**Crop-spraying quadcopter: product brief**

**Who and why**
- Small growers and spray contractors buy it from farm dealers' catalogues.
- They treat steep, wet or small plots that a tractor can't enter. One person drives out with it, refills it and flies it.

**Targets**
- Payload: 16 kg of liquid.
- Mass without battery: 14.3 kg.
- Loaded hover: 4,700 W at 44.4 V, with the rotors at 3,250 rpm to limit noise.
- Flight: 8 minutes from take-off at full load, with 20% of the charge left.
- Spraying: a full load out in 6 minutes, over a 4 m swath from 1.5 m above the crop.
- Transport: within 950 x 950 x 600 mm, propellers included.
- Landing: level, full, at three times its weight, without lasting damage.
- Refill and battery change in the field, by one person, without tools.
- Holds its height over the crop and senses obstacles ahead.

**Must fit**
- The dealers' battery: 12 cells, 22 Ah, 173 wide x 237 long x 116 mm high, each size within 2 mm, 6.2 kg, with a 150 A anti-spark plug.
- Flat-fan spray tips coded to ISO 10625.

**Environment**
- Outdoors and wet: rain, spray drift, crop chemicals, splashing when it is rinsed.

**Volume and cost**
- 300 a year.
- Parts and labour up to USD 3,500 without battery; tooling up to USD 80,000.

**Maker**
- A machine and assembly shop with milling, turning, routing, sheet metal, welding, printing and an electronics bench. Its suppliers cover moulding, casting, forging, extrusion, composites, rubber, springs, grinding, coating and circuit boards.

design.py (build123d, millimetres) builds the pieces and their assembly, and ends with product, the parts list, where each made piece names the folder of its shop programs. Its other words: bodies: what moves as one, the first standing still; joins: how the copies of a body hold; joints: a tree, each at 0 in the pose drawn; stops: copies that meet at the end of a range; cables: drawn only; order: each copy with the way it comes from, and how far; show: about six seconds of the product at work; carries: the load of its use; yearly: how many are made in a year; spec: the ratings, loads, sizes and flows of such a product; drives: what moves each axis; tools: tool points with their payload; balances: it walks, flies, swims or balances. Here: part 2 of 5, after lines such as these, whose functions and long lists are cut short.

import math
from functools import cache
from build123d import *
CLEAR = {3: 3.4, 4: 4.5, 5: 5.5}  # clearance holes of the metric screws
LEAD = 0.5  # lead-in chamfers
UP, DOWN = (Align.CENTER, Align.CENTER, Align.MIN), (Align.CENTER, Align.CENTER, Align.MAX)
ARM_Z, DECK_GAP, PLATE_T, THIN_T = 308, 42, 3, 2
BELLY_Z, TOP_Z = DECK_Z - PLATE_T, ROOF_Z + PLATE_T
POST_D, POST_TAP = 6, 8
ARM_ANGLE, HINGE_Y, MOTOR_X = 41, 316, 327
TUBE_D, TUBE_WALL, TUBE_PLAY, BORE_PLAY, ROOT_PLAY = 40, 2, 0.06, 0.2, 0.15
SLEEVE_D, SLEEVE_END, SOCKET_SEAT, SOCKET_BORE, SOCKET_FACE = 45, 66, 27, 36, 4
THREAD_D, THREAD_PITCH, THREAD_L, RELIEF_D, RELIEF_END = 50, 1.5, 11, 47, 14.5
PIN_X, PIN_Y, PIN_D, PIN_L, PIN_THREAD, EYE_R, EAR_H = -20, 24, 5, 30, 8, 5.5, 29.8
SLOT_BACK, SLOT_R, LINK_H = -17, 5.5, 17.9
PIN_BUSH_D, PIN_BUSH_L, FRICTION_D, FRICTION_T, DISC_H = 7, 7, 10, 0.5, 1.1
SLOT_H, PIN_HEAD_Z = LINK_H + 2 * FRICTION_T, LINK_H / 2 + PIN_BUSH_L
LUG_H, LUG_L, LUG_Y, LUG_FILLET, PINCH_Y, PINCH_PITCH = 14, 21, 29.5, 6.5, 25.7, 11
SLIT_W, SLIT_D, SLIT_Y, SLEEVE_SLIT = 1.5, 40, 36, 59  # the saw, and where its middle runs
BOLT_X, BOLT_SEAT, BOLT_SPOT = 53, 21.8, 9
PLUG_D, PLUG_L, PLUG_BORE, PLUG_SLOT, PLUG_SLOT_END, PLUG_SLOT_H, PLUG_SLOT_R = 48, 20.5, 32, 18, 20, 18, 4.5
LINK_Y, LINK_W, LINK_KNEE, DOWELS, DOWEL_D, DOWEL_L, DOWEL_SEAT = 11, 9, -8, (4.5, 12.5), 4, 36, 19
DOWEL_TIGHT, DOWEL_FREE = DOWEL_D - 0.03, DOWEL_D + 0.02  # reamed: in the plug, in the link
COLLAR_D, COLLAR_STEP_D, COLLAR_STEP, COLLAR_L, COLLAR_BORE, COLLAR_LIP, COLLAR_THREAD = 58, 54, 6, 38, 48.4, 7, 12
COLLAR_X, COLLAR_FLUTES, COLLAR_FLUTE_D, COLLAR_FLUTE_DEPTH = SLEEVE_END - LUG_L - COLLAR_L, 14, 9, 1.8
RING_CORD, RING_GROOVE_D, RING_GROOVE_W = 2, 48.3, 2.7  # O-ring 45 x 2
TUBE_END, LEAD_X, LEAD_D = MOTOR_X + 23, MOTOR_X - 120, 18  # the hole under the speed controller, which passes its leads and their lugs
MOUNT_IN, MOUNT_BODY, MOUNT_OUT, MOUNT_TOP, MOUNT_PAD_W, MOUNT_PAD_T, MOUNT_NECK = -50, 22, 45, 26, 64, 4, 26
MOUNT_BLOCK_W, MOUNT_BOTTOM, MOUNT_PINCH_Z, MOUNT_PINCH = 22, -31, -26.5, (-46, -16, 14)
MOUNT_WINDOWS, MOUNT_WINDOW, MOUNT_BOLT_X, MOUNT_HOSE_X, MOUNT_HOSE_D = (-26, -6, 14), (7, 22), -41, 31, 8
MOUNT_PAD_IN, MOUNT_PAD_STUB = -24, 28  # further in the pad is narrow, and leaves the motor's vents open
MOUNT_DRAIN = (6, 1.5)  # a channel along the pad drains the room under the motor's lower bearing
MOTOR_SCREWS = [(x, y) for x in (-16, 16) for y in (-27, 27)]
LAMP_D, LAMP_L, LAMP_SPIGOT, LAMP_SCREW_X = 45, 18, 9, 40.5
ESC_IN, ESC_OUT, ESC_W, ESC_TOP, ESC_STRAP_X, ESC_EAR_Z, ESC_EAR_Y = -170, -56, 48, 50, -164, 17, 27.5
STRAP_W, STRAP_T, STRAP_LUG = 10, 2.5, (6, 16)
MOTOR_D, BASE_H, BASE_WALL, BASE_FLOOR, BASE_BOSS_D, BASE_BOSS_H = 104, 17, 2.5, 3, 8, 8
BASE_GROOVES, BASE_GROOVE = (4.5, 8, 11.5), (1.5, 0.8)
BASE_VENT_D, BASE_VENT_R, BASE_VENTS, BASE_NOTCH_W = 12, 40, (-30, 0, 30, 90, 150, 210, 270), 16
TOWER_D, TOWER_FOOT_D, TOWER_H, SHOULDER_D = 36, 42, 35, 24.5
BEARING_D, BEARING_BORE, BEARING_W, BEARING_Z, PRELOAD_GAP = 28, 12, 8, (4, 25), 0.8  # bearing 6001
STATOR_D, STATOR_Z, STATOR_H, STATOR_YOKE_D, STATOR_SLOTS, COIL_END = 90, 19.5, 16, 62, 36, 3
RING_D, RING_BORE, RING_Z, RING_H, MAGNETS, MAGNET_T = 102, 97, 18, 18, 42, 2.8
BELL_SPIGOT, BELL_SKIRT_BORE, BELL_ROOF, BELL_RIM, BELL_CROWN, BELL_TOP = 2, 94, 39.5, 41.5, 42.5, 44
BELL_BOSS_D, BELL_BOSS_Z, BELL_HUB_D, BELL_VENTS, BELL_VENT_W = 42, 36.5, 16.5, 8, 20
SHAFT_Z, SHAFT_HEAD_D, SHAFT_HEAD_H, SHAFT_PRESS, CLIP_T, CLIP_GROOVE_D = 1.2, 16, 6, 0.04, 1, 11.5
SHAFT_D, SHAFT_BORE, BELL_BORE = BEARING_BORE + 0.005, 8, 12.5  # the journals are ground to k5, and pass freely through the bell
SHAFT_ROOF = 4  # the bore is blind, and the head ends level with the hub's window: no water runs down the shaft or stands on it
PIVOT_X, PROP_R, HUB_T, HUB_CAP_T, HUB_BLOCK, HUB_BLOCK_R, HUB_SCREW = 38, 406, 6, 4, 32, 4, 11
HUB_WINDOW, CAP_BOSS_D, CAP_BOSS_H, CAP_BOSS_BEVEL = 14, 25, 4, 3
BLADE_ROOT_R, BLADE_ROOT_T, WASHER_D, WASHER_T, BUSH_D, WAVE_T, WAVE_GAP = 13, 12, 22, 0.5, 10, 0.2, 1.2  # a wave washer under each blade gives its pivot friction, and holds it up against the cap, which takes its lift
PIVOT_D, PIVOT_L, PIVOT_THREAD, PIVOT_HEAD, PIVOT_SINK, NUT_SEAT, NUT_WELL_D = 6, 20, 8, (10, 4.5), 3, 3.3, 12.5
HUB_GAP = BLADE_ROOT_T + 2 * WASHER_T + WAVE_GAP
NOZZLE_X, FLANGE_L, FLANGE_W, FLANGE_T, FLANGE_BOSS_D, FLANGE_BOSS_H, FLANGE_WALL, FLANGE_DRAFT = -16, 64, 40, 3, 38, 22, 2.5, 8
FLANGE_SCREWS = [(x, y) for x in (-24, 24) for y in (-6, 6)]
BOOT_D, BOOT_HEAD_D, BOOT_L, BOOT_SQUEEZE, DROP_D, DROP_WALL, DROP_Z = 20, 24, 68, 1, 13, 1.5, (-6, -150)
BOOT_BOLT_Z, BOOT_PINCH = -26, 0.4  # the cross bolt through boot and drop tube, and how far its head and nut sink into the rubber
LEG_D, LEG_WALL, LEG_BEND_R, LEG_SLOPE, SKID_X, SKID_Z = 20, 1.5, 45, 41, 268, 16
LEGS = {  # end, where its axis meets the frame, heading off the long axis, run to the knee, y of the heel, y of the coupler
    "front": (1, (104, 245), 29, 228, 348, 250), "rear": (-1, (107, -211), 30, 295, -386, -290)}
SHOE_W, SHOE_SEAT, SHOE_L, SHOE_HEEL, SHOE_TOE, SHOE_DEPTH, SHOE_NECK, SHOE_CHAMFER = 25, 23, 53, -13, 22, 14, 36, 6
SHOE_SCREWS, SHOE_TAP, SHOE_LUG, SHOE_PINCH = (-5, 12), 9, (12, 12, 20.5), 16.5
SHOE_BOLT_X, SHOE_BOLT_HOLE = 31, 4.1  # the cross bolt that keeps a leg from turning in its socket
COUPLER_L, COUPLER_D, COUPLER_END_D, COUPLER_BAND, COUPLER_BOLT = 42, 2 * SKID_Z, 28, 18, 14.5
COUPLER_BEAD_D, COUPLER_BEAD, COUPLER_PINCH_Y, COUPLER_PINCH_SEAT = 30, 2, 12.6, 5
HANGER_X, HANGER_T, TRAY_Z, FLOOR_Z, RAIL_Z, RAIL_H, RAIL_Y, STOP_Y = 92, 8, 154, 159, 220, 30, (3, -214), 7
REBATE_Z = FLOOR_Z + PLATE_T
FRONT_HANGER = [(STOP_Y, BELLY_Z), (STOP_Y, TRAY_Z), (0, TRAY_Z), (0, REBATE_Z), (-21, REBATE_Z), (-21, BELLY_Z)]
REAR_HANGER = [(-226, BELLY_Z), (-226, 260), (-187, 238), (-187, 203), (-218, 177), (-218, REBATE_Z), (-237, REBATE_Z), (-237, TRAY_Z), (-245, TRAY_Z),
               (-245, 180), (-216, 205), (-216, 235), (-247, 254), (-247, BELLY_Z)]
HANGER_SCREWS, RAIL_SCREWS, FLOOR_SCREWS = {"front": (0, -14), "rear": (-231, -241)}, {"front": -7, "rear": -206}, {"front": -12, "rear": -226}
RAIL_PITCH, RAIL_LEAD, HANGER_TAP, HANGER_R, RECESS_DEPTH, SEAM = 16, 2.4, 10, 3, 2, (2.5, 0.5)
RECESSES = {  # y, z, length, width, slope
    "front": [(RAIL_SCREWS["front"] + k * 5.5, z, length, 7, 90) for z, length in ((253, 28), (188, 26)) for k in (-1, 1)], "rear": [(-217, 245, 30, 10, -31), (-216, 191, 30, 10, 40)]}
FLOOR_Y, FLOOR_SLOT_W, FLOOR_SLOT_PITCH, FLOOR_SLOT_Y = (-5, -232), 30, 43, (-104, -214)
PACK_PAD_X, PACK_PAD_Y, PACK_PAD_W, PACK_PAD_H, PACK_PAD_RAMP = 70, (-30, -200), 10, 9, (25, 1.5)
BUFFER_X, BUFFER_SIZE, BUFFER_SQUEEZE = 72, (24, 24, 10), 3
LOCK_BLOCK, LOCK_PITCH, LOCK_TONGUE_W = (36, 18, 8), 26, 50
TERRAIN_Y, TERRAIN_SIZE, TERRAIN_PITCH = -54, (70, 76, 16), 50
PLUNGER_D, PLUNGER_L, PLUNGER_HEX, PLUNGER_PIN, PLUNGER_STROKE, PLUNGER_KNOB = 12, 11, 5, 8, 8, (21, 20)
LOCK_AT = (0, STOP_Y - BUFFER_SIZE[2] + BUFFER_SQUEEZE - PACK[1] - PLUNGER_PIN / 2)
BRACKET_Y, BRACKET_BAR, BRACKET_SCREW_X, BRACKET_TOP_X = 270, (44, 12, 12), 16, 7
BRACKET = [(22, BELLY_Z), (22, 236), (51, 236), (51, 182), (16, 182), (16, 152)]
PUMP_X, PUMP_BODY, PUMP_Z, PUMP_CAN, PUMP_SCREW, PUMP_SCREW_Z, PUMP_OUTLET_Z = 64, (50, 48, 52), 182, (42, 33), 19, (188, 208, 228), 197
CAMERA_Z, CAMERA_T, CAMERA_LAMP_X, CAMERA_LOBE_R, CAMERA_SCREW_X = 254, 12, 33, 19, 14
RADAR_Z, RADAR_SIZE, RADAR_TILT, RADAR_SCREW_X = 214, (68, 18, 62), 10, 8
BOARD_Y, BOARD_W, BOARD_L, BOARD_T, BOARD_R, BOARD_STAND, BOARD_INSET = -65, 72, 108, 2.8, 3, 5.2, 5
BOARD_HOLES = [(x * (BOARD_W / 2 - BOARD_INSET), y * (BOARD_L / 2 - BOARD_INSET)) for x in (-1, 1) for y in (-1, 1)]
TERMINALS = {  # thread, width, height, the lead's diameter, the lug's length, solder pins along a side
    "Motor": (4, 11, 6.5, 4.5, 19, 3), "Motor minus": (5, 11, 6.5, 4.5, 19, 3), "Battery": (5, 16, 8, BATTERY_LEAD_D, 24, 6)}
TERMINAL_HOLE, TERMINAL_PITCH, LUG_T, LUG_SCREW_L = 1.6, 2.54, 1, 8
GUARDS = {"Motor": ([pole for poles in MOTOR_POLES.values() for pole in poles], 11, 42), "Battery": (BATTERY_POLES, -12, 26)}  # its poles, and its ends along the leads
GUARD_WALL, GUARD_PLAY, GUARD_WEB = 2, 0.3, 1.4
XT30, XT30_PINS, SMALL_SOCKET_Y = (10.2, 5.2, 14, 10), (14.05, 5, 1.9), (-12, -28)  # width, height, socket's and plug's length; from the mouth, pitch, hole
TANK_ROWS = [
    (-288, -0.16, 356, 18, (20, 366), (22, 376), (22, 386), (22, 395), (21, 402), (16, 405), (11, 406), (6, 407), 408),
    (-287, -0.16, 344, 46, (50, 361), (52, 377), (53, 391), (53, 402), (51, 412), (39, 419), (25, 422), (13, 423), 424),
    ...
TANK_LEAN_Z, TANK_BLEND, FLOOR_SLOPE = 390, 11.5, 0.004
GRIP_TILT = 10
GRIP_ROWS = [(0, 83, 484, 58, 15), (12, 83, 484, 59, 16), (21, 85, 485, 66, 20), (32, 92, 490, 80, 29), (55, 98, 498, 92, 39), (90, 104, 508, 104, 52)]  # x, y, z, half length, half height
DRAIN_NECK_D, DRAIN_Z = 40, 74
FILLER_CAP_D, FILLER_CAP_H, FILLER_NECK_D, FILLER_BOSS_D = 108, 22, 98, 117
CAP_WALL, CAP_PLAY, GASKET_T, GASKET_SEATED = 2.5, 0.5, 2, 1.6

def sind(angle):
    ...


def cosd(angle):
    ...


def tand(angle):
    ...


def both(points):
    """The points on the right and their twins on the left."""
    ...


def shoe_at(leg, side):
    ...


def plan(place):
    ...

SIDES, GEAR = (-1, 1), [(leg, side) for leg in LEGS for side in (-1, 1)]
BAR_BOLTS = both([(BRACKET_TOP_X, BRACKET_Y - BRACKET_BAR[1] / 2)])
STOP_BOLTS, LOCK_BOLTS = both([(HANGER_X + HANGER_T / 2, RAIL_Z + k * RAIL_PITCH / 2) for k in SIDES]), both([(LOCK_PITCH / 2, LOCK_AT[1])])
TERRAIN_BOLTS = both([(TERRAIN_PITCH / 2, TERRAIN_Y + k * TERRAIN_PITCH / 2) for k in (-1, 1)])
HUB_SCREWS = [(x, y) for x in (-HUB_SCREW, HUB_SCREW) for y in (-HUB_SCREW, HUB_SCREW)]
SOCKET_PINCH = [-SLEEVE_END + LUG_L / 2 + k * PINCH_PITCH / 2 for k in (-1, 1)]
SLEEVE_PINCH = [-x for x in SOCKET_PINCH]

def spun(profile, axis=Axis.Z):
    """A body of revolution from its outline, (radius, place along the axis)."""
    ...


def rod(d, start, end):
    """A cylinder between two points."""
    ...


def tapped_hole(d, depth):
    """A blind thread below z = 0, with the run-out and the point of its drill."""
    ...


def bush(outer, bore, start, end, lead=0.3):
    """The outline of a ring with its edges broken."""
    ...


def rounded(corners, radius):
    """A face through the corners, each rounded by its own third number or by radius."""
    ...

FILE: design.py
# ---------------------------------------------------------------- arm hinge

TUBE_BORE, PIN_BORE, PIN_BUSH_BORE = TUBE_D + TUBE_PLAY, PIN_D + 0.05, PIN_BUSH_D + 0.08
SOCKET_HEAD = [(RELIEF_D / 2, -RELIEF_END), (RELIEF_D / 2, -THREAD_L), (THREAD_D / 2, -THREAD_L), (THREAD_D / 2, -1.2), (THREAD_D / 2 - 1.2, 0)]
SOCKET_INSIDE = [(TUBE_BORE / 2 + LEAD, -SLEEVE_END), (TUBE_BORE / 2, -SLEEVE_END + LEAD), (TUBE_BORE / 2, -SOCKET_SEAT), (SOCKET_BORE / 2, -SOCKET_SEAT), (SOCKET_BORE / 2, -SOCKET_FACE)]


def lugged(height):
    """A sleeve's section with a lug of that height on its folding side."""
    with BuildSketch() as section:
        Circle(SLEEVE_D / 2)
        Rectangle(LUG_Y, height, align=(Align.MIN, Align.CENTER))
        fillet(section.vertices().filter_by(lambda v: 0 < v.X < SLEEVE_D / 2 and abs(v.Y) > 1), LUG_FILLET)
    return section.sketch


def pinch_cuts(screws, way, slit_end):
    """Slit, pinch screws' holes and seats, and the cross bolt of a sleeve whose mouth points that way along x."""
    with BuildPart() as cuts:
        with BuildSketch():
            with Locations((way * SLEEVE_END, SLIT_Y)):
                SlotCenterToCenter(2 * (SLEEVE_END - way * slit_end), SLIT_D)
        extrude(amount=SLIT_W / 2, both=True)
        for x in screws:
            add(rod(3, (x, PINCH_Y, -LUG_H), (x, PINCH_Y, 0)))
            add(rod(CLEAR[3], (x, PINCH_Y, 0), (x, PINCH_Y, LUG_H)))
            add(rod(6, (x, PINCH_Y, LUG_H / 2), (x, PINCH_Y, LUG_H)))
        add(rod(CLEAR[4], (way * BOLT_X, 0, -SLEEVE_D), (way * BOLT_X, 0, SLEEVE_D)))
        for up in SIDES:
            add(rod(BOLT_SPOT, (way * BOLT_X, 0, up * BOLT_SEAT), (way * BOLT_X, 0, up * SLEEVE_D)))
    return cuts.part


def make_hinge_socket():
    with BuildPart() as socket:
        with BuildSketch(Plane.YZ.offset(-SLEEVE_END)):
            add(lugged(LUG_H))
        extrude(amount=SLEEVE_END + PIN_X - EYE_R)
        with BuildSketch(Plane.YZ.offset(PIN_X - EYE_R)):
            add(lugged(EAR_H))
        extrude(amount=2 * EYE_R)
        add(spun([(0, -RELIEF_END), *SOCKET_HEAD, (0, 0)], Axis.X))
        add(spun([(0, -SLEEVE_END), *SOCKET_INSIDE, (0, -SOCKET_FACE)], Axis.X), mode=Mode.SUBTRACT)
        with BuildSketch():
            add(socket_waist())
        extrude(amount=EAR_H, both=True, mode=Mode.SUBTRACT)
        with BuildSketch(Plane.YZ):
            add(socket_slot())
        extrude(amount=-SOCKET_SEAT, mode=Mode.SUBTRACT)
        with Locations((PIN_X, PIN_Y)):
            Hole(PIN_BORE / 2)
            Cylinder(PIN_BUSH_BORE / 2, EAR_H, align=UP, mode=Mode.SUBTRACT)
        add(pinch_cuts(SOCKET_PINCH, -1, -SOCKET_SEAT), mode=Mode.SUBTRACT)
    return socket.part


def socket_slot():
    with BuildSketch() as slot:
        with Locations((SLOT_BACK, 0)):
            RectangleRounded(SLEEVE_END, SLOT_H, SLOT_R, align=(Align.MIN, Align.CENTER))
    return slot.sketch


def socket_waist():
    """What is cut away between the pinch lug and the ears."""
    start, end, floor = LUG_L - SLEEVE_END, PIN_X - EYE_R, SLEEVE_D / 2 + 0.5
    return rounded([(start, LUG_Y + 10, 0), (start, floor), (end, floor), (end, LUG_Y + 10, 0)], 4.5)


SPIGOT_R = TUBE_D / 2 - TUBE_WALL - BORE_PLAY / 2
PLUG_OUTSIDE = [(PLUG_D / 2 - LEAD, 0), (PLUG_D / 2, LEAD), (PLUG_D / 2, PLUG_L), (SPIGOT_R, PLUG_L), (SPIGOT_R, SLEEVE_END - LEAD), (SPIGOT_R - LEAD, SLEEVE_END)]
PLUG_INSIDE = [(PLUG_BORE / 2 + LEAD, SLEEVE_END), (PLUG_BORE / 2, SLEEVE_END - LEAD), (PLUG_BORE / 2, PLUG_SLOT - 1)]


def make_hinge_plug():
    with BuildPart() as plug:
        add(spun([(0, 0), *PLUG_OUTSIDE, *PLUG_INSIDE, (0, PLUG_SLOT - 1)], Axis.X))
        with BuildSketch(Plane.YZ):
            with Locations((SLOT_BACK, 0)):
                RectangleRounded(PLUG_SLOT_END - SLOT_BACK, PLUG_SLOT_H, PLUG_SLOT_R, align=(Align.MIN, Align.CENTER))
        extrude(amount=PLUG_SLOT, mode=Mode.SUBTRACT)
        with Locations([(x, LINK_Y, PLUG_D / 2) for x in DOWELS]):
            CounterBoreHole(DOWEL_TIGHT / 2, 3, PLUG_D / 2 - DOWEL_SEAT)
        with Locations((BOLT_X, 0)):
            Hole(CLEAR[4] / 2)
    return plug.part


def make_hinge_link():
    with BuildPart() as link:
        with BuildSketch() as outline:
            low, high = LINK_Y - LINK_W / 2, LINK_Y + LINK_W / 2
            rise = math.degrees(math.atan2(PIN_Y - LINK_Y, LINK_KNEE - PIN_X))
            with BuildLine():
                eye = CenterArc((PIN_X, PIN_Y), EYE_R, 90 - rise, 180)
                knees = [(p.X + (p.Y - y) / tand(rise), y) for p, y in ((eye @ 1, low), (eye @ 0, high))]
                FilletPolyline(eye @ 1, knees[0], (PLUG_SLOT - 1, low), radius=EYE_R)
                Line((PLUG_SLOT - 1, low), (PLUG_SLOT - 1, high))
                FilletPolyline((PLUG_SLOT - 1, high), knees[1], eye @ 0, radius=EYE_R)
            make_face()
            with Locations((PIN_X, PIN_Y)):
                Circle(PIN_BORE / 2, mode=Mode.SUBTRACT)
            with Locations([(x, LINK_Y) for x in DOWELS]):
                Circle(DOWEL_FREE / 2, mode=Mode.SUBTRACT)
        extrude(outline.sketch, amount=LINK_H / 2, both=True)
    return link.part


PIN_BUSH = bush(PIN_BUSH_D, PIN_BORE, 0, PIN_BUSH_L, 0.15)


def make_hinge_bush():  # it slides in the ear, and hands the pull of the pin on to the link
    with BuildPart() as sleeve:
        add(spun(PIN_BUSH))
    return sleeve.part


SLEEVE_INSIDE = [(TUBE_BORE / 2 + LEAD, PLUG_L), (TUBE_BORE / 2, PLUG_L + LEAD), (TUBE_BORE / 2, SLEEVE_END)]
SLEEVE_NECK = [(SLEEVE_D / 2 - LEAD, PLUG_L), (SLEEVE_D / 2, PLUG_L + 1.5), (SLEEVE_D / 2, SLEEVE_END - LUG_L)]


def make_arm_sleeve():
    with BuildPart() as sleeve:
        add(spun([(0, PLUG_L), *SLEEVE_NECK, (0, SLEEVE_END - LUG_L)], Axis.X))
        with BuildSketch(Plane.YZ.offset(SLEEVE_END - LUG_L)):
            add(lugged(LUG_H))
        extrude(amount=LUG_L)
        add(spun([(0, PLUG_L), *SLEEVE_INSIDE, (0, SLEEVE_END)], Axis.X), mode=Mode.SUBTRACT)
        add(pinch_cuts(SLEEVE_PINCH, 1, SLEEVE_SLIT), mode=Mode.SUBTRACT)
    return sleeve.part


RING_X = COLLAR_L - COLLAR_LIP / 2
LIP_R = SLEEVE_D / 2 + 0.1
COLLAR_OUTSIDE = [(COLLAR_STEP_D / 2 - LEAD, 0), (COLLAR_STEP_D / 2, LEAD), (COLLAR_STEP_D / 2, COLLAR_STEP - 1), (COLLAR_D / 2, COLLAR_STEP + 1), (COLLAR_D / 2, COLLAR_L - 2), (COLLAR_D / 2 - 2, COLLAR_L)]
COLLAR_INSIDE = [(LIP_R, COLLAR_L), (LIP_R, RING_X + RING_GROOVE_W / 2), (RING_GROOVE_D / 2, RING_X + RING_GROOVE_W / 2), (RING_GROOVE_D / 2, RING_X - RING_GROOVE_W / 2),
                 (LIP_R, RING_X - RING_GROOVE_W / 2), (LIP_R, COLLAR_L - COLLAR_LIP), (COLLAR_BORE / 2, COLLAR_L - COLLAR_LIP), (COLLAR_BORE / 2, COLLAR_THREAD + 3),
                 (THREAD_D / 2 + 0.2, COLLAR_THREAD + 3), (THREAD_D / 2 + 0.2, COLLAR_THREAD), (THREAD_D / 2, COLLAR_THREAD), (THREAD_D / 2, 0)]
COLLAR_FLUTE_R = COLLAR_D / 2 - COLLAR_FLUTE_DEPTH + COLLAR_FLUTE_D / 2


def make_lock_collar():
    with BuildPart() as collar:
        add(spun(COLLAR_OUTSIDE + COLLAR_INSIDE, Axis.X))
        with BuildSketch(Plane.YZ):
            with PolarLocations(COLLAR_FLUTE_R, COLLAR_FLUTES):
                Circle(COLLAR_FLUTE_D / 2)
        extrude(amount=COLLAR_L, mode=Mode.SUBTRACT)
    return collar.part


def make_arm_tube():
    with BuildPart() as tube:
        with BuildSketch(Plane.YZ.offset(PLUG_L)):
            Circle(TUBE_D / 2)
            Circle(TUBE_D / 2 - TUBE_WALL, mode=Mode.SUBTRACT)
        extrude(amount=TUBE_END - PLUG_L)
        with Locations((BOLT_X, 0)):
            Hole(CLEAR[4] / 2)
        with Locations((LEAD_X, 0, TUBE_D / 2)):
            Hole(LEAD_D / 2, TUBE_D / 2)
        with Locations(Pos(MOTOR_X + MOUNT_BOLT_X, 0, 0) * Rot(90, 0, 0)):
            Hole(CLEAR[3] / 2)
    return tube.part


# ---------------------------------------------------------------- motor mount and motor


def mount_section():
    with BuildSketch() as section:
        Circle(SLEEVE_D / 2)
        Rectangle(MOUNT_NECK, MOUNT_TOP, align=(Align.CENTER, Align.MIN))
        with Locations((0, MOUNT_TOP - MOUNT_PAD_T / 2)):
            RectangleRounded(MOUNT_PAD_W, MOUNT_PAD_T, 1)
        with Locations((0, MOUNT_BOTTOM)):
            RectangleRounded(MOUNT_BLOCK_W, -MOUNT_BOTTOM, 1, align=(Align.CENTER, Align.MIN))
        Circle(TUBE_BORE / 2, mode=Mode.SUBTRACT)
        with Locations((0, MOUNT_TOP)):
            RectangleRounded(MOUNT_DRAIN[0], 2 * MOUNT_DRAIN[1], 1, mode=Mode.SUBTRACT)
    return section.sketch


def mount_windows():
    with BuildSketch() as windows:
        with Locations([(x, 0) for x in MOUNT_WINDOWS]):
            SlotOverall(MOUNT_WINDOW[1], MOUNT_WINDOW[0], rotation=90)
    return windows.sketch


def mount_relief():
    """What is cut from the pad's wings, seen from the side."""
    with BuildSketch() as relief:
        with Locations((MOUNT_PAD_IN, MOUNT_TOP - MOUNT_PAD_T / 2)):
            Rectangle(MOUNT_PAD_IN - MOUNT_IN + 6, 3 * MOUNT_PAD_T, align=(Align.MAX, Align.CENTER))
    return relief.sketch


def make_motor_mount():
    with BuildPart() as mount:
        with BuildSketch(Plane.YZ.offset(MOUNT_IN)):
            add(mount_section())
        extrude(amount=MOUNT_OUT - MOUNT_IN)
        Box(3 * MOUNT_OUT, SLIT_W, SLEEVE_D, align=(Align.CENTER, Align.CENTER, Align.MAX), mode=Mode.SUBTRACT)
        with BuildSketch(Plane.YZ.offset(MOUNT_BODY)):
            Circle(SLEEVE_D)
            Circle(SLEEVE_D / 2, mode=Mode.SUBTRACT)
        extrude(amount=MOUNT_OUT, mode=Mode.SUBTRACT)
        for side in SIDES:
            with BuildSketch(Plane.XZ.offset(side * MOUNT_PAD_STUB / 2)):
                add(mount_relief())
            extrude(amount=side * MOUNT_PAD_W, mode=Mode.SUBTRACT)
        with BuildSketch(Plane.XZ):
            add(mount_windows())
            with Locations((MOUNT_BOLT_X, 0), (LAMP_SCREW_X, 0)):
                Circle(CLEAR[3] / 2)
        extrude(amount=SLEEVE_D, both=True, mode=Mode.SUBTRACT)
        with Locations([(x, y, MOUNT_TOP) for x, y in MOTOR_SCREWS]):
            Hole(CLEAR[4] / 2, MOUNT_PAD_T)
        for x in MOUNT_PINCH:
            add(rod(CLEAR[3], (x, 0, MOUNT_PINCH_Z), (x, -MOUNT_BLOCK_W, MOUNT_PINCH_Z)), mode=Mode.SUBTRACT)
            add(rod(3, (x, 0, MOUNT_PINCH_Z), (x, MOUNT_BLOCK_W, MOUNT_PINCH_Z)), mode=Mode.SUBTRACT)
        with Locations([Pos(NOZZLE_X + x, y, MOUNT_BOTTOM) * Rot(180, 0, 0) for x, y in FLANGE_SCREWS]):
            Hole(3 / 2, POST_TAP - 1)
        add(rod(MOUNT_HOSE_D, (MOUNT_HOSE_X, 0, 0), (MOUNT_HOSE_X, 0, -SLEEVE_D)), mode=Mode.SUBTRACT)
    return mount.part


def make_controller_strap():
    low, high = STRAP_LUG
    with BuildPart() as strap:
        with BuildSketch(Plane.YZ) as section:
            Circle(TUBE_D / 2 + STRAP_T)
            with Locations((0, high / 2)):
                Rectangle(TUBE_D + 2 * STRAP_T, high)
            with Locations((0, (low + high) / 2)):
                Rectangle(2 * ESC_EAR_Y + 8, high - low)
            fillet(section.vertices().filter_by(lambda v: abs(v.Y - low) < 0.01 and abs(v.X) < ESC_EAR_Y), 2.2)
            Circle(TUBE_D / 2, mode=Mode.SUBTRACT)
            Rectangle(TUBE_D, TUBE_D, align=(Align.CENTER, Align.MIN), mode=Mode.SUBTRACT)
        extrude(amount=STRAP_W / 2, both=True)
        with Locations([(0, y, high) for y in (-ESC_EAR_Y, ESC_EAR_Y)]):
            Hole(CLEAR[3] / 2, high - low)
    return strap.part


# A shoulder stands between the bearings. The lower one is pressed and bonded in, and takes the thrust; the upper one floats on a wave washer, which preloads both.
SEAT_TOP, LOWER_SEAT, UPPER_SEAT = BEARING_Z[1] + BEARING_W, BEARING_D - 0.015, BEARING_D + 0.01  # N7, H7
SHOULDER_Z = BEARING_Z[0] + BEARING_W, BEARING_Z[1] - PRELOAD_GAP
BASE_LOWER = [(LOWER_SEAT / 2 + LEAD, 0), (LOWER_SEAT / 2, LEAD), (LOWER_SEAT / 2, SHOULDER_Z[0]), (SHOULDER_D / 2, SHOULDER_Z[0])]
BASE_UPPER = [(UPPER_SEAT / 2 + LEAD, TOWER_H), (UPPER_SEAT / 2, TOWER_H - LEAD), (UPPER_SEAT / 2, SHOULDER_Z[1]), (SHOULDER_D / 2, SHOULDER_Z[1])]
BASE_TOWER = [(TOWER_D / 2 - 0.025 - LEAD, TOWER_H), (TOWER_D / 2 - 0.025, TOWER_H - LEAD), (TOWER_D / 2 - 0.025, STATOR_Z), (TOWER_FOOT_D / 2, STATOR_Z), (TOWER_FOOT_D / 2, BASE_H), (MOTOR_D / 2, BASE_H)]
BASE_VENT_AT = [(BASE_VENT_R * cosd(a), BASE_VENT_R * sind(a)) for a in BASE_VENTS]
BASE_RIM = [(MOTOR_D / 2, 2), (MOTOR_D / 2 - 2, 0)]


def base_pocket(notch):
    """The well for the windings round the tower; with notch, a way for the leads."""
    with BuildSketch() as well:
        Circle(MOTOR_D / 2 - BASE_WALL)
        if notch:
            with Locations((-MOTOR_D / 2, 0)):
                Rectangle(BASE_NOTCH_W + 10, BASE_NOTCH_W)
        Circle(TOWER_FOOT_D / 2, mode=Mode.SUBTRACT)
    return well.sketch


def make_motor_base():
    with BuildPart() as base:
        add(spun(BASE_LOWER + BASE_UPPER[::-1] + BASE_TOWER + BASE_RIM))
        for z in BASE_GROOVES:
            add(spun([(MOTOR_D / 2 + r, z + k * BASE_GROOVE[0] / 2) for r, k in ((1, -1), (1, 1), (-BASE_GROOVE[1], 1), (-BASE_GROOVE[1], -1))]), mode=Mode.SUBTRACT)
        for z in (BASE_FLOOR, BASE_BOSS_H):
            with BuildSketch(Plane.XY.offset(z)):
                add(base_pocket(z > BASE_FLOOR))
            extrude(amount=BASE_H - z, mode=Mode.SUBTRACT)
        with BuildSketch(Plane.XY.offset(BASE_FLOOR)):
            with Locations(MOTOR_SCREWS):
                Circle(BASE_BOSS_D / 2)
        extrude(amount=BASE_BOSS_H - BASE_FLOOR)
        with Locations(MOTOR_SCREWS):
            Hole(4 / 2)
        with Locations(BASE_VENT_AT):
            Hole(BASE_VENT_D / 2)
    return base.part


BEARING_SPACER = bush(BELL_HUB_D - 0.5, BEARING_BORE + 0.2, 0, BEARING_Z[1] - BEARING_Z[0] - BEARING_W)


def make_bearing_spacer():  # between the inner rings, so that the shaft is pressed in without loading the balls
    with BuildPart() as spacer:
        add(spun(BEARING_SPACER))
    return spacer.part


RING_TOP, SHAFT_SEAT_D, SHAFT_STEP = RING_Z + RING_H, BELL_BORE + SHAFT_PRESS, SEAT_TOP + 1
BELL_UNDER = [(BELL_HUB_D / 2, SEAT_TOP), (BELL_HUB_D / 2, RING_TOP - BELL_SPIGOT), (RING_BORE / 2 - 0.03 - LEAD, RING_TOP - BELL_SPIGOT),
              (RING_BORE / 2 - 0.03, RING_TOP - BELL_SPIGOT + LEAD), (RING_BORE / 2 - 0.03, RING_TOP), (RING_D / 2, RING_TOP), (RING_D / 2, BELL_RIM - LEAD)]
BELL_OVER = [(RING_D / 2 - LEAD, BELL_RIM), (BELL_BOSS_D / 2 + BELL_TOP - BELL_CROWN, BELL_CROWN), (BELL_BOSS_D / 2, BELL_TOP)]


def bell_vents():
    with BuildSketch() as vents:
        with PolarLocations(RING_D / 2, BELL_VENTS):
            Rectangle(BELL_VENT_W, BELL_VENT_W)
    return vents.sketch


def make_rotor_bell():  # with its magnet ring and shaft it is balanced to G6.3, by putty under the roof
    with BuildPart() as bell:
        add(spun([(BELL_BORE / 2, SEAT_TOP), *BELL_UNDER, *BELL_OVER, (BELL_BORE / 2 + LEAD, BELL_TOP), (BELL_BORE / 2, BELL_TOP - LEAD)]))
        add(spun([(BELL_HUB_D / 2, SEAT_TOP), (BELL_HUB_D / 2, BELL_BOSS_Z), (BELL_BOSS_D / 2, BELL_BOSS_Z), (BELL_BOSS_D / 2, BELL_ROOF), (BELL_SKIRT_BORE / 2, BELL_ROOF), (BELL_SKIRT_BORE / 2, SEAT_TOP)]), mode=Mode.SUBTRACT)
        with BuildSketch(Plane.XY.offset(SEAT_TOP)):
            add(bell_vents())
        extrude(amount=BELL_ROOF - SEAT_TOP, mode=Mode.SUBTRACT)
        with Locations([(x, y, BELL_TOP) for x, y in HUB_SCREWS]):
            Hole(4 / 2)
    return bell.part


CLIP_Z, SHAFT_TOP = BEARING_Z[0] - CLIP_T - 0.1, BELL_TOP + SHAFT_HEAD_H
SHAFT = [(SHAFT_D / 2 - LEAD, SHAFT_Z), (SHAFT_D / 2, SHAFT_Z + LEAD), (SHAFT_D / 2, CLIP_Z), (CLIP_GROOVE_D / 2, CLIP_Z), (CLIP_GROOVE_D / 2, CLIP_Z + CLIP_T + 0.1),
         (SHAFT_D / 2, CLIP_Z + CLIP_T + 0.1), (SHAFT_D / 2, SHAFT_STEP), (SHAFT_SEAT_D / 2, SHAFT_STEP + 1),
         (SHAFT_SEAT_D / 2, BELL_TOP), (SHAFT_HEAD_D / 2 - 0.025, BELL_TOP), (SHAFT_HEAD_D / 2 - 0.025, SHAFT_TOP - LEAD), (SHAFT_HEAD_D / 2 - 0.025 - LEAD, SHAFT_TOP)]


def make_motor_shaft():
    with BuildPart() as shaft:
        tip = SHAFT_TOP - SHAFT_ROOF
        add(spun([(SHAFT_BORE / 2, SHAFT_Z), *SHAFT, (0, SHAFT_TOP), (0, tip), (SHAFT_BORE / 2, tip - SHAFT_BORE / 2 / tand(70))]))
    return shaft.part


PIVOT_BORE, PIVOT_WELL_D = PIVOT_D + 0.02, PIVOT_HEAD[0] + 0.5


def hub_outline():
    with BuildSketch() as outline:
        SlotCenterToCenter(2 * PIVOT_X, 2 * BLADE_ROOT_R)
        Circle(BELL_BOSS_D / 2 + 1)
        fillet(outline.vertices().filter_by(lambda v: abs(v.X) < PIVOT_X - 1), BLADE_ROOT_R)
        Circle(SHAFT_HEAD_D / 2, mode=Mode.SUBTRACT)
        with Locations(HUB_SCREWS):
            Circle(CLEAR[4] / 2, mode=Mode.SUBTRACT)
        with Locations(both([(PIVOT_X, 0)])):
            Circle(PIVOT_BORE / 2, mode=Mode.SUBTRACT)
    return outline.sketch


def hub_blocks():
    """The two blocks that hold the cheeks apart, with the window between them."""
    with BuildSketch() as blocks:
        RectangleRounded(HUB_BLOCK, HUB_BLOCK, HUB_BLOCK_R)
        Rectangle(HUB_WINDOW, 2 * HUB_BLOCK, mode=Mode.SUBTRACT)
    return blocks.sketch


def make_propeller_hub():
    with BuildPart() as hub:
        extrude(hub_outline(), amount=HUB_T + HUB_GAP)
        with BuildSketch(Plane.XY.offset(HUB_T)):
            Circle(2 * PIVOT_X)
            add(hub_blocks(), mode=Mode.SUBTRACT)
        extrude(amount=HUB_GAP, mode=Mode.SUBTRACT)
        with Locations(both([(PIVOT_X, 0)])):
            Cylinder(PIVOT_WELL_D / 2, PIVOT_SINK, align=UP, mode=Mode.SUBTRACT)
    return hub.part


def make_hub_cap():
    r, top = CAP_BOSS_D / 2, HUB_CAP_T + CAP_BOSS_H
    with BuildPart() as cap:
        extrude(hub_outline(), amount=HUB_CAP_T)
        with Locations(both([(PIVOT_X, 0)])):
            add(spun([(0, HUB_CAP_T), (r, HUB_CAP_T), (r, top - CAP_BOSS_BEVEL), (r - CAP_BOSS_BEVEL, top), (0, top)]))
        with Locations([(x, y, top) for x, y in both([(PIVOT_X, 0)])]):
            CounterBoreHole(PIVOT_BORE / 2, NUT_WELL_D / 2, top - NUT_SEAT)
    return cap.part


BLADE_BUSH = bush(BUSH_D - 0.1, PIVOT_D + 0.1, 0, HUB_GAP, 0.15)


def make_blade_bush():
    with BuildPart() as sleeve:
        add(spun(BLADE_BUSH))
    return sleeve.part


# ---------------------------------------------------------------- nozzle hangers

FLANGE_FOOT_R = FLANGE_BOSS_D / 2 - (FLANGE_BOSS_H - FLANGE_T) * tand(FLANGE_DRAFT)
FLANGE_FLOOR, BOOT_BORE = FLANGE_WALL - FLANGE_BOSS_H, DROP_D - 0.4
FLANGE_INSIDE = [(0, 0), (FLANGE_BOSS_D / 2 - FLANGE_WALL, 0), (FLANGE_FOOT_R - FLANGE_WALL, FLANGE_FLOOR), (BOOT_D / 2 + 0.2, FLANGE_FLOOR), (BOOT_D / 2 + 0.2, -FLANGE_BOSS_H), (0, -FLANGE_BOSS_H)]

def make_nozzle_flange():
    with BuildPart() as flange:
        with BuildSketch():
            RectangleRounded(FLANGE_L, FLANGE_W, 10)
            with Locations(FLANGE_SCREWS):
                Circle(CLEAR[3] / 2, mode=Mode.SUBTRACT)
        extrude(amount=-FLANGE_T)
        add(spun([(0, -FLANGE_T), (FLANGE_BOSS_D / 2, -FLANGE_T), (FLANGE_FOOT_R, -FLANGE_BOSS_H), (0, -FLANGE_BOSS_H)]))
        fillet(flange.edges().group_by(Axis.Z)[0], FLANGE_WALL)
        add(spun(FLANGE_INSIDE), mode=Mode.SUBTRACT)
    return flange.part


def boot_blank():
    """The boot as moulded."""
    return spun([(0, BOOT_SQUEEZE), (BOOT_HEAD_D / 2, BOOT_SQUEEZE), (BOOT_HEAD_D / 2, FLANGE_FLOOR), (BOOT_D / 2, FLANGE_FLOOR), (BOOT_D / 2 - 0.6, -BOOT_L),
                 (BOOT_BORE / 2, -BOOT_L), (BOOT_BORE / 2, DROP_Z[0]), (0, DROP_Z[0])])


def make_nozzle_boot():
    with BuildPart() as boot:
        add(boot_blank())
        with Locations(Pos(0, 0, BOOT_BOLT_Z) * Rot(90, 0, 0)):
            Hole(CLEAR[3] / 2)
    return boot.part


def make_drop_tube():
    with BuildPart() as tube:
        with BuildSketch(Plane.XY.offset(DROP_Z[1])):
            Circle(DROP_D / 2)
            Circle(DROP_D / 2 - DROP_WALL, mode=Mode.SUBTRACT)
        extrude(amount=DROP_Z[0] - DROP_Z[1])
        with Locations(Pos(0, 0, BOOT_BOLT_Z) * Rot(90, 0, 0)):
            Hole(CLEAR[3] / 2)
    return tube.part


# ---------------------------------------------------------------- landing gear

SHOE_TOP = Rot(0, -LEG_SLOPE, 0)  # the frame's underside in the leg socket's own axes, whose x is the leg's
SHOE_BORE = LEG_D + 0.15
SHOE_PINCH_AT = (SHOE_L - SHOE_LUG[0] / 2, -SHOE_PINCH)
SHOE_SLIT_AT = (SHOE_L - SHOE_LUG[0] / 2, -SHOE_LUG[2] - 6)


def shoe_outline():
    on_top = lambda x, z: (x * cosd(LEG_SLOPE) - z * sind(LEG_SLOPE), x * sind(LEG_SLOPE) + z * cosd(LEG_SLOPE))
    half, lug = SHOE_W / 2, SHOE_L - SHOE_LUG[0]
    toe, heel = (half - SHOE_TOE * sind(LEG_SLOPE)) / cosd(LEG_SLOPE), (SHOE_DEPTH * cosd(LEG_SLOPE) - half) / sind(LEG_SLOPE)
    return rounded([on_top(SHOE_HEEL, 0), (*on_top(SHOE_HEEL, -SHOE_DEPTH), 4), (*on_top(heel, -SHOE_DEPTH), 5.5), (lug, -half, 5.5), (lug, -SHOE_LUG[2], 2),
                    (SHOE_L, -SHOE_LUG[2]), (SHOE_L, half), (*on_top(SHOE_TOE, toe), 5.3), on_top(SHOE_TOE, 0)], 0)


def shoe_mouth():
    """The leg socket's section at its mouth."""
    with BuildSketch() as mouth:
        RectangleRounded(SHOE_W, SHOE_W, SHOE_CHAMFER + 4)
        Rectangle(SHOE_LUG[1], SHOE_LUG[2], align=(Align.CENTER, Align.MAX))
        fillet(mouth.vertices().filter_by(lambda v: -SHOE_W / 2 < v.Y < -SHOE_W / 2 + 2), 4.5)
    return mouth.sketch


def make_leg_socket():
    x, z = SHOE_PINCH_AT
    with BuildPart() as shoe:
        with BuildSketch(Plane.XZ):
            add(shoe_outline())
        extrude(amount=SHOE_W / 2, both=True)
        with BuildSketch(Plane.YZ.offset(SHOE_NECK)):
            Circle(SHOE_L)
            add(shoe_mouth(), mode=Mode.SUBTRACT)
        extrude(amount=SHOE_L, mode=Mode.SUBTRACT)
        add(rod(SHOE_BORE, (SHOE_SEAT, 0, 0), (SHOE_L, 0, 0)), mode=Mode.SUBTRACT)
        with BuildSketch(Plane.XZ):
            with Locations((SHOE_SLIT_AT[0] + SLIT_D / 2, SHOE_SLIT_AT[1])):
                SlotCenterToCenter(SLIT_D, SLIT_D)
        extrude(amount=SLIT_W / 2, both=True, mode=Mode.SUBTRACT)
        add(rod(SHOE_BOLT_HOLE, (SHOE_BOLT_X, -SHOE_W, 0), (SHOE_BOLT_X, SHOE_W, 0)), mode=Mode.SUBTRACT)
        add(rod(CLEAR[3], (x, 0, z), (x, -SHOE_W, z)), mode=Mode.SUBTRACT)
        add(rod(3, (x, 0, z), (x, SHOE_W, z)), mode=Mode.SUBTRACT)
        for s in SHOE_SCREWS:
            add(SHOE_TOP * Pos(s, 0, 0) * tapped_hole(4, SHOE_TAP), mode=Mode.SUBTRACT)
    return shoe.part


def leg_corners(leg, side):
    """The leg's centre line, from its socket to its coupler."""
    run, heel, coupler = LEGS[leg][3:]
    return [*((shoe_at(leg, side) * Pos(s, 0, 0)).position for s in (SHOE_SEAT, run)), Vector(side * SKID_X, heel, SKID_Z), Vector(side * SKID_X, coupler, SKID_Z)]


def coupler_at(leg, side):
    return Pos(side * SKID_X, LEGS[leg][5], SKID_Z) * Rot(0, 0, 90 - 90 * side) * Rot(90, 0, 0)


def leg_bolt_at(leg, side):
    """The middle of a leg's cross bolt, z pointing outward."""
    return shoe_at(leg, side) * Pos(SHOE_BOLT_X, 0, 0) * Rot(90 * LEGS[leg][0] * side, 0, 0)


def make_leg(leg, side):
    corners = leg_corners(leg, side)
    bolt = corners[-1] + Vector(0, LEGS[leg][0] * COUPLER_BOLT, 0)
    with BuildPart() as tube:
        with BuildLine() as line:
            FilletPolyline(corners, radius=LEG_BEND_R)
        with BuildSketch(Plane(corners[0], z_dir=corners[1] - corners[0])):
            Circle(LEG_D / 2)
            Circle(LEG_D / 2 - LEG_WALL, mode=Mode.SUBTRACT)
        sweep(path=line.wire())
        add(rod(CLEAR[3], bolt - Vector(LEG_D, 0, 0), bolt + Vector(LEG_D, 0, 0)), mode=Mode.SUBTRACT)
        add(leg_bolt_at(leg, side) * rod(SHOE_BOLT_HOLE, (0, 0, -LEG_D), (0, 0, LEG_D)), mode=Mode.SUBTRACT)
    return tube.part


def make_front_left_leg():
    return make_leg("front", -1)


def make_front_right_leg():
    return make_leg("front", 1)


def make_rear_left_leg():
    return make_leg("rear", -1)


def make_rear_right_leg():
    return make_leg("rear", 1)


SKID_Y = LEGS["rear"][5], LEGS["front"][5]
SKID_BOLTS = SKID_Y[0] + COUPLER_BOLT, SKID_Y[1] - COUPLER_BOLT


def make_skid():
    with BuildPart() as skid:
        with BuildSketch(Plane.XZ.offset(-SKID_Y[1])):
            Circle(LEG_D / 2)
            Circle(LEG_D / 2 - LEG_WALL, mode=Mode.SUBTRACT)
        extrude(amount=SKID_Y[1] - SKID_Y[0])
        with Locations([Pos(0, y, 0) * Rot(0, 90, 0) for y in SKID_BOLTS]):
            Hole(CLEAR[3] / 2)
    return skid.part


COUPLER_HALF = [(COUPLER_BEAD_D / 2 - 1, COUPLER_L / 2), (COUPLER_BEAD_D / 2, COUPLER_L / 2 - 1), (COUPLER_BEAD_D / 2, COUPLER_BAND / 2 + 1), (COUPLER_D / 2, COUPLER_BAND / 2)]
COUPLER_WAIST = COUPLER_BAND / 2 + 1, COUPLER_L / 2 - COUPLER_BEAD
COUPLER_BORE = bush(COUPLER_D, LEG_D + 0.2, -COUPLER_L / 2, COUPLER_L / 2, LEAD)


def make_skid_coupler():
    with BuildPart() as coupler:
        add(spun([*COUPLER_BORE[:2], *((r, -z) for r, z in COUPLER_HALF), *COUPLER_HALF[::-1], *COUPLER_BORE[6:]]))
        for end in SIDES:
            add(spun([(d / 2, end * COUPLER_WAIST[k]) for d, k in ((COUPLER_END_D, 0), (COUPLER_END_D, 1), (COUPLER_D, 1), (COUPLER_D, 0))]), mode=Mode.SUBTRACT)
        with Locations([Pos(0, 0, z) * Rot(0, 90, 0) for z in (-COUPLER_BOLT, COUPLER_BOLT)]):
            Hole(CLEAR[3] / 2)
        Box(SLIT_W, COUPLER_D, COUPLER_L, align=(Align.CENTER, Align.MIN, Align.CENTER), mode=Mode.SUBTRACT)
        for d, start, end in ((3, -COUPLER_D, 0), (CLEAR[3], 0, COUPLER_D), (6, COUPLER_PINCH_SEAT, COUPLER_D)):
            add(rod(d, (start, COUPLER_PINCH_Y, 0), (end, COUPLER_PINCH_Y, 0)), mode=Mode.SUBTRACT)
    return coupler.part


# ---------------------------------------------------------------- battery tray and nose bracket


def hanger_recesses(end):
    with BuildSketch() as recesses:
        for y, z, length, width, slope in RECESSES[end]:
            with Locations((y, z)):
                RectangleRounded(length, width, width / 2 - 0.3, rotation=slope)
    return recesses.sketch


def hanger_seams(end):
    """The grooves that set off the block which holds the rail."""
    with BuildSketch() as seams:
        with Locations([(RAIL_SCREWS[end], RAIL_Z + k * (RAIL_H - SEAM[0]) / 2) for k in SIDES]):
            Rectangle(50, SEAM[0])
    return seams.sketch


def hanger_outline(end):
    corners = FRONT_HANGER if end == "front" else REAR_HANGER
    with BuildSketch() as outline:
        add(rounded([(y, z, 0 if z == BELLY_Z else HANGER_R + 1.5 * (z > TRAY_Z)) for y, z in corners], 0))
        with Locations([(RAIL_SCREWS[end], RAIL_Z + k * RAIL_PITCH / 2) for k in SIDES]):
            Circle(3 / 2, mode=Mode.SUBTRACT)
    return outline.sketch


def make_hanger(end):
    with BuildPart() as hanger:
        with BuildSketch(Plane.YZ):
            add(hanger_outline(end))
        extrude(amount=HANGER_T / 2, both=True)
        with Locations([(0, top, BELLY_Z) for top in HANGER_SCREWS[end]]):
            Hole(4 / 2, HANGER_TAP)
        with Locations(Pos(0, FLOOR_SCREWS[end], REBATE_Z) * Rot(180, 0, 0)):
            Hole(3 / 2, POST_TAP)
        if end == "front":
            with Locations([Pos(0, STOP_Y, z) * Rot(-90, 0, 0) for x, z in STOP_BOLTS if x > 0]):
                Hole(3 / 2, POST_TAP)
        for side in SIDES:
            for cut, depth in ((hanger_recesses(end), RECESS_DEPTH), (hanger_seams(end), SEAM[1])):
                with BuildSketch(Plane.YZ.offset(side * HANGER_T / 2)):
                    add(cut)
                extrude(amount=-side * depth, mode=Mode.SUBTRACT)
    return hanger.part


def make_front_hanger():
    return make_hanger("front")


def make_rear_hanger():
    return make_hanger("rear")


RAIL_BOLTS = [(y, RAIL_Z + k * RAIL_PITCH / 2) for y in RAIL_SCREWS.values() for k in SIDES]
RAIL_HOLES = [(y - sum(RAIL_Y) / 2, z - RAIL_Z) for y, z in RAIL_BOLTS]
FLOOR_BOLTS = both([(HANGER_X + HANGER_T / 2, y) for y in FLOOR_SCREWS.values()])


def make_tray_rail():
    with BuildPart() as rail:
        with BuildSketch():
            RectangleRounded(RAIL_Y[0] - RAIL_Y[1], RAIL_H, HANGER_R)
        extrude(amount=PLATE_T)
        with BuildSketch(Plane.XZ):  # the rear end leads the pack in
            with Locations(((RAIL_Y[1] - RAIL_Y[0]) / 2, PLATE_T)):
                RegularPolygon(RAIL_LEAD, 4)
        extrude(amount=RAIL_H, both=True, mode=Mode.SUBTRACT)
        with Locations([(x, y, PLATE_T) for x, y in RAIL_HOLES]):
            CounterSinkHole(CLEAR[3] / 2, 3.4, PLATE_T, 90)
    return rail.part


def floor_outline():
    """Wide under the hangers, with a tongue at the rear for the catch."""
    wide = HANGER_X + HANGER_T + 1
    half = [(wide, FLOOR_Y[0]), (wide, FLOOR_Y[1]), (LOCK_TONGUE_W / 2, FLOOR_Y[1], 6), (LOCK_TONGUE_W / 2, LOCK_AT[1] - LOCK_BLOCK[1] / 2 - 1, 6)]
    return rounded(half + [(-x, *rest) for x, *rest in half[::-1]], HANGER_R)


def make_tray_floor():
    with BuildPart() as floor:
        with BuildSketch():
            add(floor_outline())
            with Locations((0, sum(FLOOR_SLOT_Y) / 2)), GridLocations(FLOOR_SLOT_PITCH, 0, 4, 1):
                SlotOverall(FLOOR_SLOT_Y[0] - FLOOR_SLOT_Y[1], FLOOR_SLOT_W, rotation=90, mode=Mode.SUBTRACT)
            with Locations(both([(1.5 * FLOOR_SLOT_PITCH, TERRAIN_Y)])):
                SlotOverall(TERRAIN_SIZE[1] - 10, FLOOR_SLOT_W, rotation=90, mode=Mode.SUBTRACT)
            with Locations(FLOOR_BOLTS):
                Circle(CLEAR[3] / 2, mode=Mode.SUBTRACT)
            with Locations(LOCK_AT):
                Circle(PLUNGER_D / 2 + 0.25, mode=Mode.SUBTRACT)
        extrude(amount=PLATE_T)
        with Locations([(x, y, PLATE_T) for x, y in TERRAIN_BOLTS + LOCK_BOLTS]):
            CounterSinkHole(CLEAR[3] / 2, 3.4, PLATE_T, 90)
    return floor.part


def make_pack_stop():
    """The rail across the tray's front."""
    with BuildPart() as stop:
        with BuildSketch():
            RectangleRounded(2 * (HANGER_X + HANGER_T), RAIL_H, HANGER_R)
            with Locations([(x, z - RAIL_Z) for x, z in STOP_BOLTS]):
                Circle(CLEAR[3] / 2, mode=Mode.SUBTRACT)
        extrude(amount=PLATE_T)
    return stop.part


def make_pack_buffer():  # closed-cell EPDM
    with BuildPart() as buffer:
        with BuildSketch():
            RectangleRounded(*BUFFER_SIZE[:2], HANGER_R)
        extrude(amount=BUFFER_SIZE[2])
    return buffer.part


def make_pack_pad():  # closed-cell EPDM, faced with slip tape; the pack runs up the ramp at its rear end
    (front, rear), (ramp, toe) = PACK_PAD_Y, PACK_PAD_RAMP
    with BuildPart() as pad:
        with BuildSketch():
            add(rounded([(front, 0), (rear, 0), (rear, -toe), (rear + ramp, -PACK_PAD_H), (front, -PACK_PAD_H)], 0))
        extrude(amount=PACK_PAD_W)
    return pad.part


def make_lock_block():
    with BuildPart() as block:
        Box(*LOCK_BLOCK)
        Hole(PLUNGER_D / 2)
        with GridLocations(LOCK_PITCH, 0, 2, 1):
            Hole(3 / 2)
    return block.part


BAR_Z = BELLY_Z - BRACKET_BAR[2] / 2
PUMP_BOLTS = both([(PUMP_X - PUMP_SCREW, z) for z in PUMP_SCREW_Z])
CAMERA_BOLTS, RADAR_BOLTS, PLATE_BOLTS = both([(CAMERA_SCREW_X, CAMERA_Z)]), both([(RADAR_SCREW_X, RADAR_Z + 7)]), both([(BRACKET_SCREW_X, BAR_Z)])


def make_bracket_bar():
    with BuildPart() as bar:
        Box(*BRACKET_BAR)
        with Locations([(x, 0, BRACKET_BAR[2] / 2) for x, _ in BAR_BOLTS]):
            Hole(3 / 2)
        with Locations([Pos(x, 0, 0) * Rot(90, 0, 0) for x, _ in PLATE_BOLTS]):
            Hole(3 / 2)
    return bar.part


def make_pump_plate():
    with BuildPart() as plate:
        with BuildSketch():
            add(rounded(BRACKET + [(-x, z) for x, z in BRACKET[::-1]], HANGER_R))
            with Locations(PUMP_BOLTS + CAMERA_BOLTS + RADAR_BOLTS + PLATE_BOLTS):
                Circle(CLEAR[3] / 2, mode=Mode.SUBTRACT)
            with Locations((0, CAMERA_Z)):
                SlotOverall(26, 12, rotation=90, mode=Mode.SUBTRACT)
        extrude(amount=PLATE_T)
    return plate.part


def make_camera_plate():
    with BuildPart() as plate:
        with BuildSketch() as outline:
            with Locations(both([(CAMERA_LAMP_X, 0)])):
                Circle(CAMERA_LOBE_R)
            Rectangle(2 * CAMERA_LAMP_X, 28)
            fillet(outline.vertices().filter_by(lambda v: abs(v.Y) > 1), 8)
            with Locations((0, 0), *both([(CAMERA_LAMP_X, 0)])):
                Circle(6.2, mode=Mode.SUBTRACT)
            with Locations(both([(CAMERA_SCREW_X, 0)])):
                Circle(CLEAR[3] / 2, mode=Mode.SUBTRACT)
        extrude(amount=THIN_T)
    return plate.part


def terminal_pins(kind):
    """The grid of a terminal's solder pins."""
    count = TERMINALS[kind][5]
    steps = [TERMINAL_PITCH * (k - (count - 1) / 2) for k in range(count)]
    return [(x, y) for x in steps for y in steps]


def make_power_board():
    with BuildPart() as board:
        with BuildSketch():
            RectangleRounded(BOARD_W, BOARD_L, BOARD_R)
            with Locations(BOARD_HOLES):
                Circle(1.6, mode=Mode.SUBTRACT)
            with Locations([plan(seat * Pos(x, y)) for kind, seats in POLES.items() for seat in seats for x, y in terminal_pins(kind)]):
                Circle(TERMINAL_HOLE / 2, mode=Mode.SUBTRACT)
            reach, pitch, hole = XT30_PINS
            with Locations([plan(seat * Pos(-reach, side * pitch / 2)) for seat in SMALL_SOCKETS for side in SIDES]):
                Circle(hole / 2, mode=Mode.SUBTRACT)
        extrude(amount=BOARD_T)
    return board.part


def guard_height(kind):
    """The web lies at half height, just under the lugs, so that a guard turned over serves the other side."""
    return 2 * (TERMINALS[kind][2] - GUARD_PLAY) - GUARD_WEB


def guard_rooms(kind, grow, channels):
    """The pockets of a guard's terminals, and the channels of their lugs, each grown by so much."""
    (poles, _, end), (_, width, _, lead, *_) = GUARDS[kind], TERMINALS[kind]
    with BuildSketch() as rooms:
        for x, y in poles:
            with Locations((x, y)):
                Rectangle(width + 2 * grow, width + 2 * grow)
                if channels:
                    Rectangle(end - x, lead + 1 + 2 * grow, align=(Align.MIN, Align.CENTER))
    return rooms.sketch


def make_guard(kind):  # a flame-retardant grade
    _, start, end = GUARDS[kind]
    with BuildPart() as guard:
        for amount, channels in ((guard_height(kind) / 2, True), (GUARD_WEB / 2, False)):
            with BuildSketch():
                add(guard_rooms(kind, GUARD_PLAY + GUARD_WALL, True))
                with Locations(((start + end) / 2, 0)):
                    Rectangle(end - start, 2 * BOARD_L, mode=Mode.INTERSECT)
                add(guard_rooms(kind, GUARD_PLAY, channels), mode=Mode.SUBTRACT)
            extrude(amount=amount, both=True)
    return guard.part


def make_motor_guard():
    return make_guard("Motor")


def make_battery_guard():
    return make_guard("Battery")


# ---------------------------------------------------------------- tank


def blend(points, k):
    """A point of the smooth curve that the points control, k steps along."""
    i = min(int(k), len(points) - 2)
    t = k - i
    near = [points[j] if 0 <= j < len(points) else 2 * points[0] - points[1] if j < 0 else 2 * points[-1] - points[-2] for j in range(i - 1, i + 3)]
    weights = ((1 - t) ** 3, 3 * t ** 3 - 6 * t * t + 4, -3 * t ** 3 + 3 * t * t + 3 * t + 1, t ** 3)
    return sum((p * (w / 6) for p, w in zip(near, weights)), Vector())


def tank_rib(row):
    """The points that control the right half of one row, from the keel to the crest."""
    y, lean, floor, foot, *turns, crest = row
    corners = [Vector(x, y + lean * (z - TANK_LEAN_Z), z) for x, z in [(0, floor), (foot, floor + FLOOR_SLOPE * foot), *turns, (0, crest)]]
    points = [corners[0]]
    for a, b in zip(corners, corners[1:]):
        step = (b - a).normalized() * min(TANK_BLEND, (b - a).length / 3)
        points += [a + step, b - step, b]
    return points


def across(point):
    return Vector(-point.X, point.Y, point.Z)


def slope(points, k):
    """The direction of the same curve."""
    return blend(points, min(k + 0.02, len(points) - 1)) - blend(points, max(k - 0.02, 0))


@cache
def tank_skin(wall):
    """The tank's sculpted upper body, wall inside its outer face."""
    ribs = [[across(r[1]), *r, across(r[-2])] for r in map(tank_rib, TANK_ROWS)]
    lines, steps, wires = list(zip(*ribs)), 2 * (len(ribs) - 1), []
    for j in range(steps + 1):
        rib, along = [blend(line, j / 2) for line in lines], [slope(line, j / 2) for line in lines]
        if j in (0, steps):
            cap = Vector(0, 1, -TANK_ROWS[-bool(j)][1]).normalized() * (-1 if j else 1)
            inside = lambda k: blend(rib, k) + cap * wall
        else:
            inside = lambda k: blend(rib, k) + slope(rib, k).cross(blend(along, k)).normalized() * wall
        stations = [3, 3.3, 3.6, 4, 4.4, 4.7, *range(5, len(rib) - 1)]
        half = [inside(k) for k in stations]
        top, marks = [*half, *map(across, half[-2::-1])], [*stations, *(2 * stations[-1] - k for k in stations[-2::-1])]
        wires.append(Wire([Edge.make_spline(top, parameters=marks), Edge.make_three_point_arc(top[-1], inside(1), top[0])]))
    return Solid.make_loft(wires)


def tank_grip(wall):
    """The flared opening under the handle."""
    rows = [(-x, *rest) for x, *rest in GRIP_ROWS[:0:-1]] + GRIP_ROWS
    ovals = [[Pos(x, y, z) * Rot(GRIP_TILT, 0, 0) * Pos(0, a * cosd(t), b * sind(t)) for t in range(-90, 270, 10)] for x, y, z, a, b in rows]
    lines, steps, wires = [[place.position for place in line] for line in zip(*ovals)], 2 * (len(rows) - 1), []
    for j in range(steps + 1):
        ring = [blend(line, j / 2) for line in lines]
        along = [blend(line, min(j + 0.1, steps) / 2) - blend(line, max(j - 0.1, 0) / 2) for line in lines]
        ring = [p + (ring[k + 1 - len(ring)] - ring[k - 1]).cross(t).normalized() * wall * (0 < j < steps) for k, (p, t) in enumerate(zip(ring, along))]
        wires.append(Wire([Edge.make_spline(ring, periodic=True, parameters=list(range(len(ring) + 1)))]))
    return Solid.make_loft(wires)


NECK_TOP, NECK_FOOT, BOSS_FOOT = -CAP_WALL - GASKET_SEATED, -FILLER_CAP_H - 2, -85
DRAIN_SEAT = DRAIN_Z + CAP_WALL + GASKET_SEATED
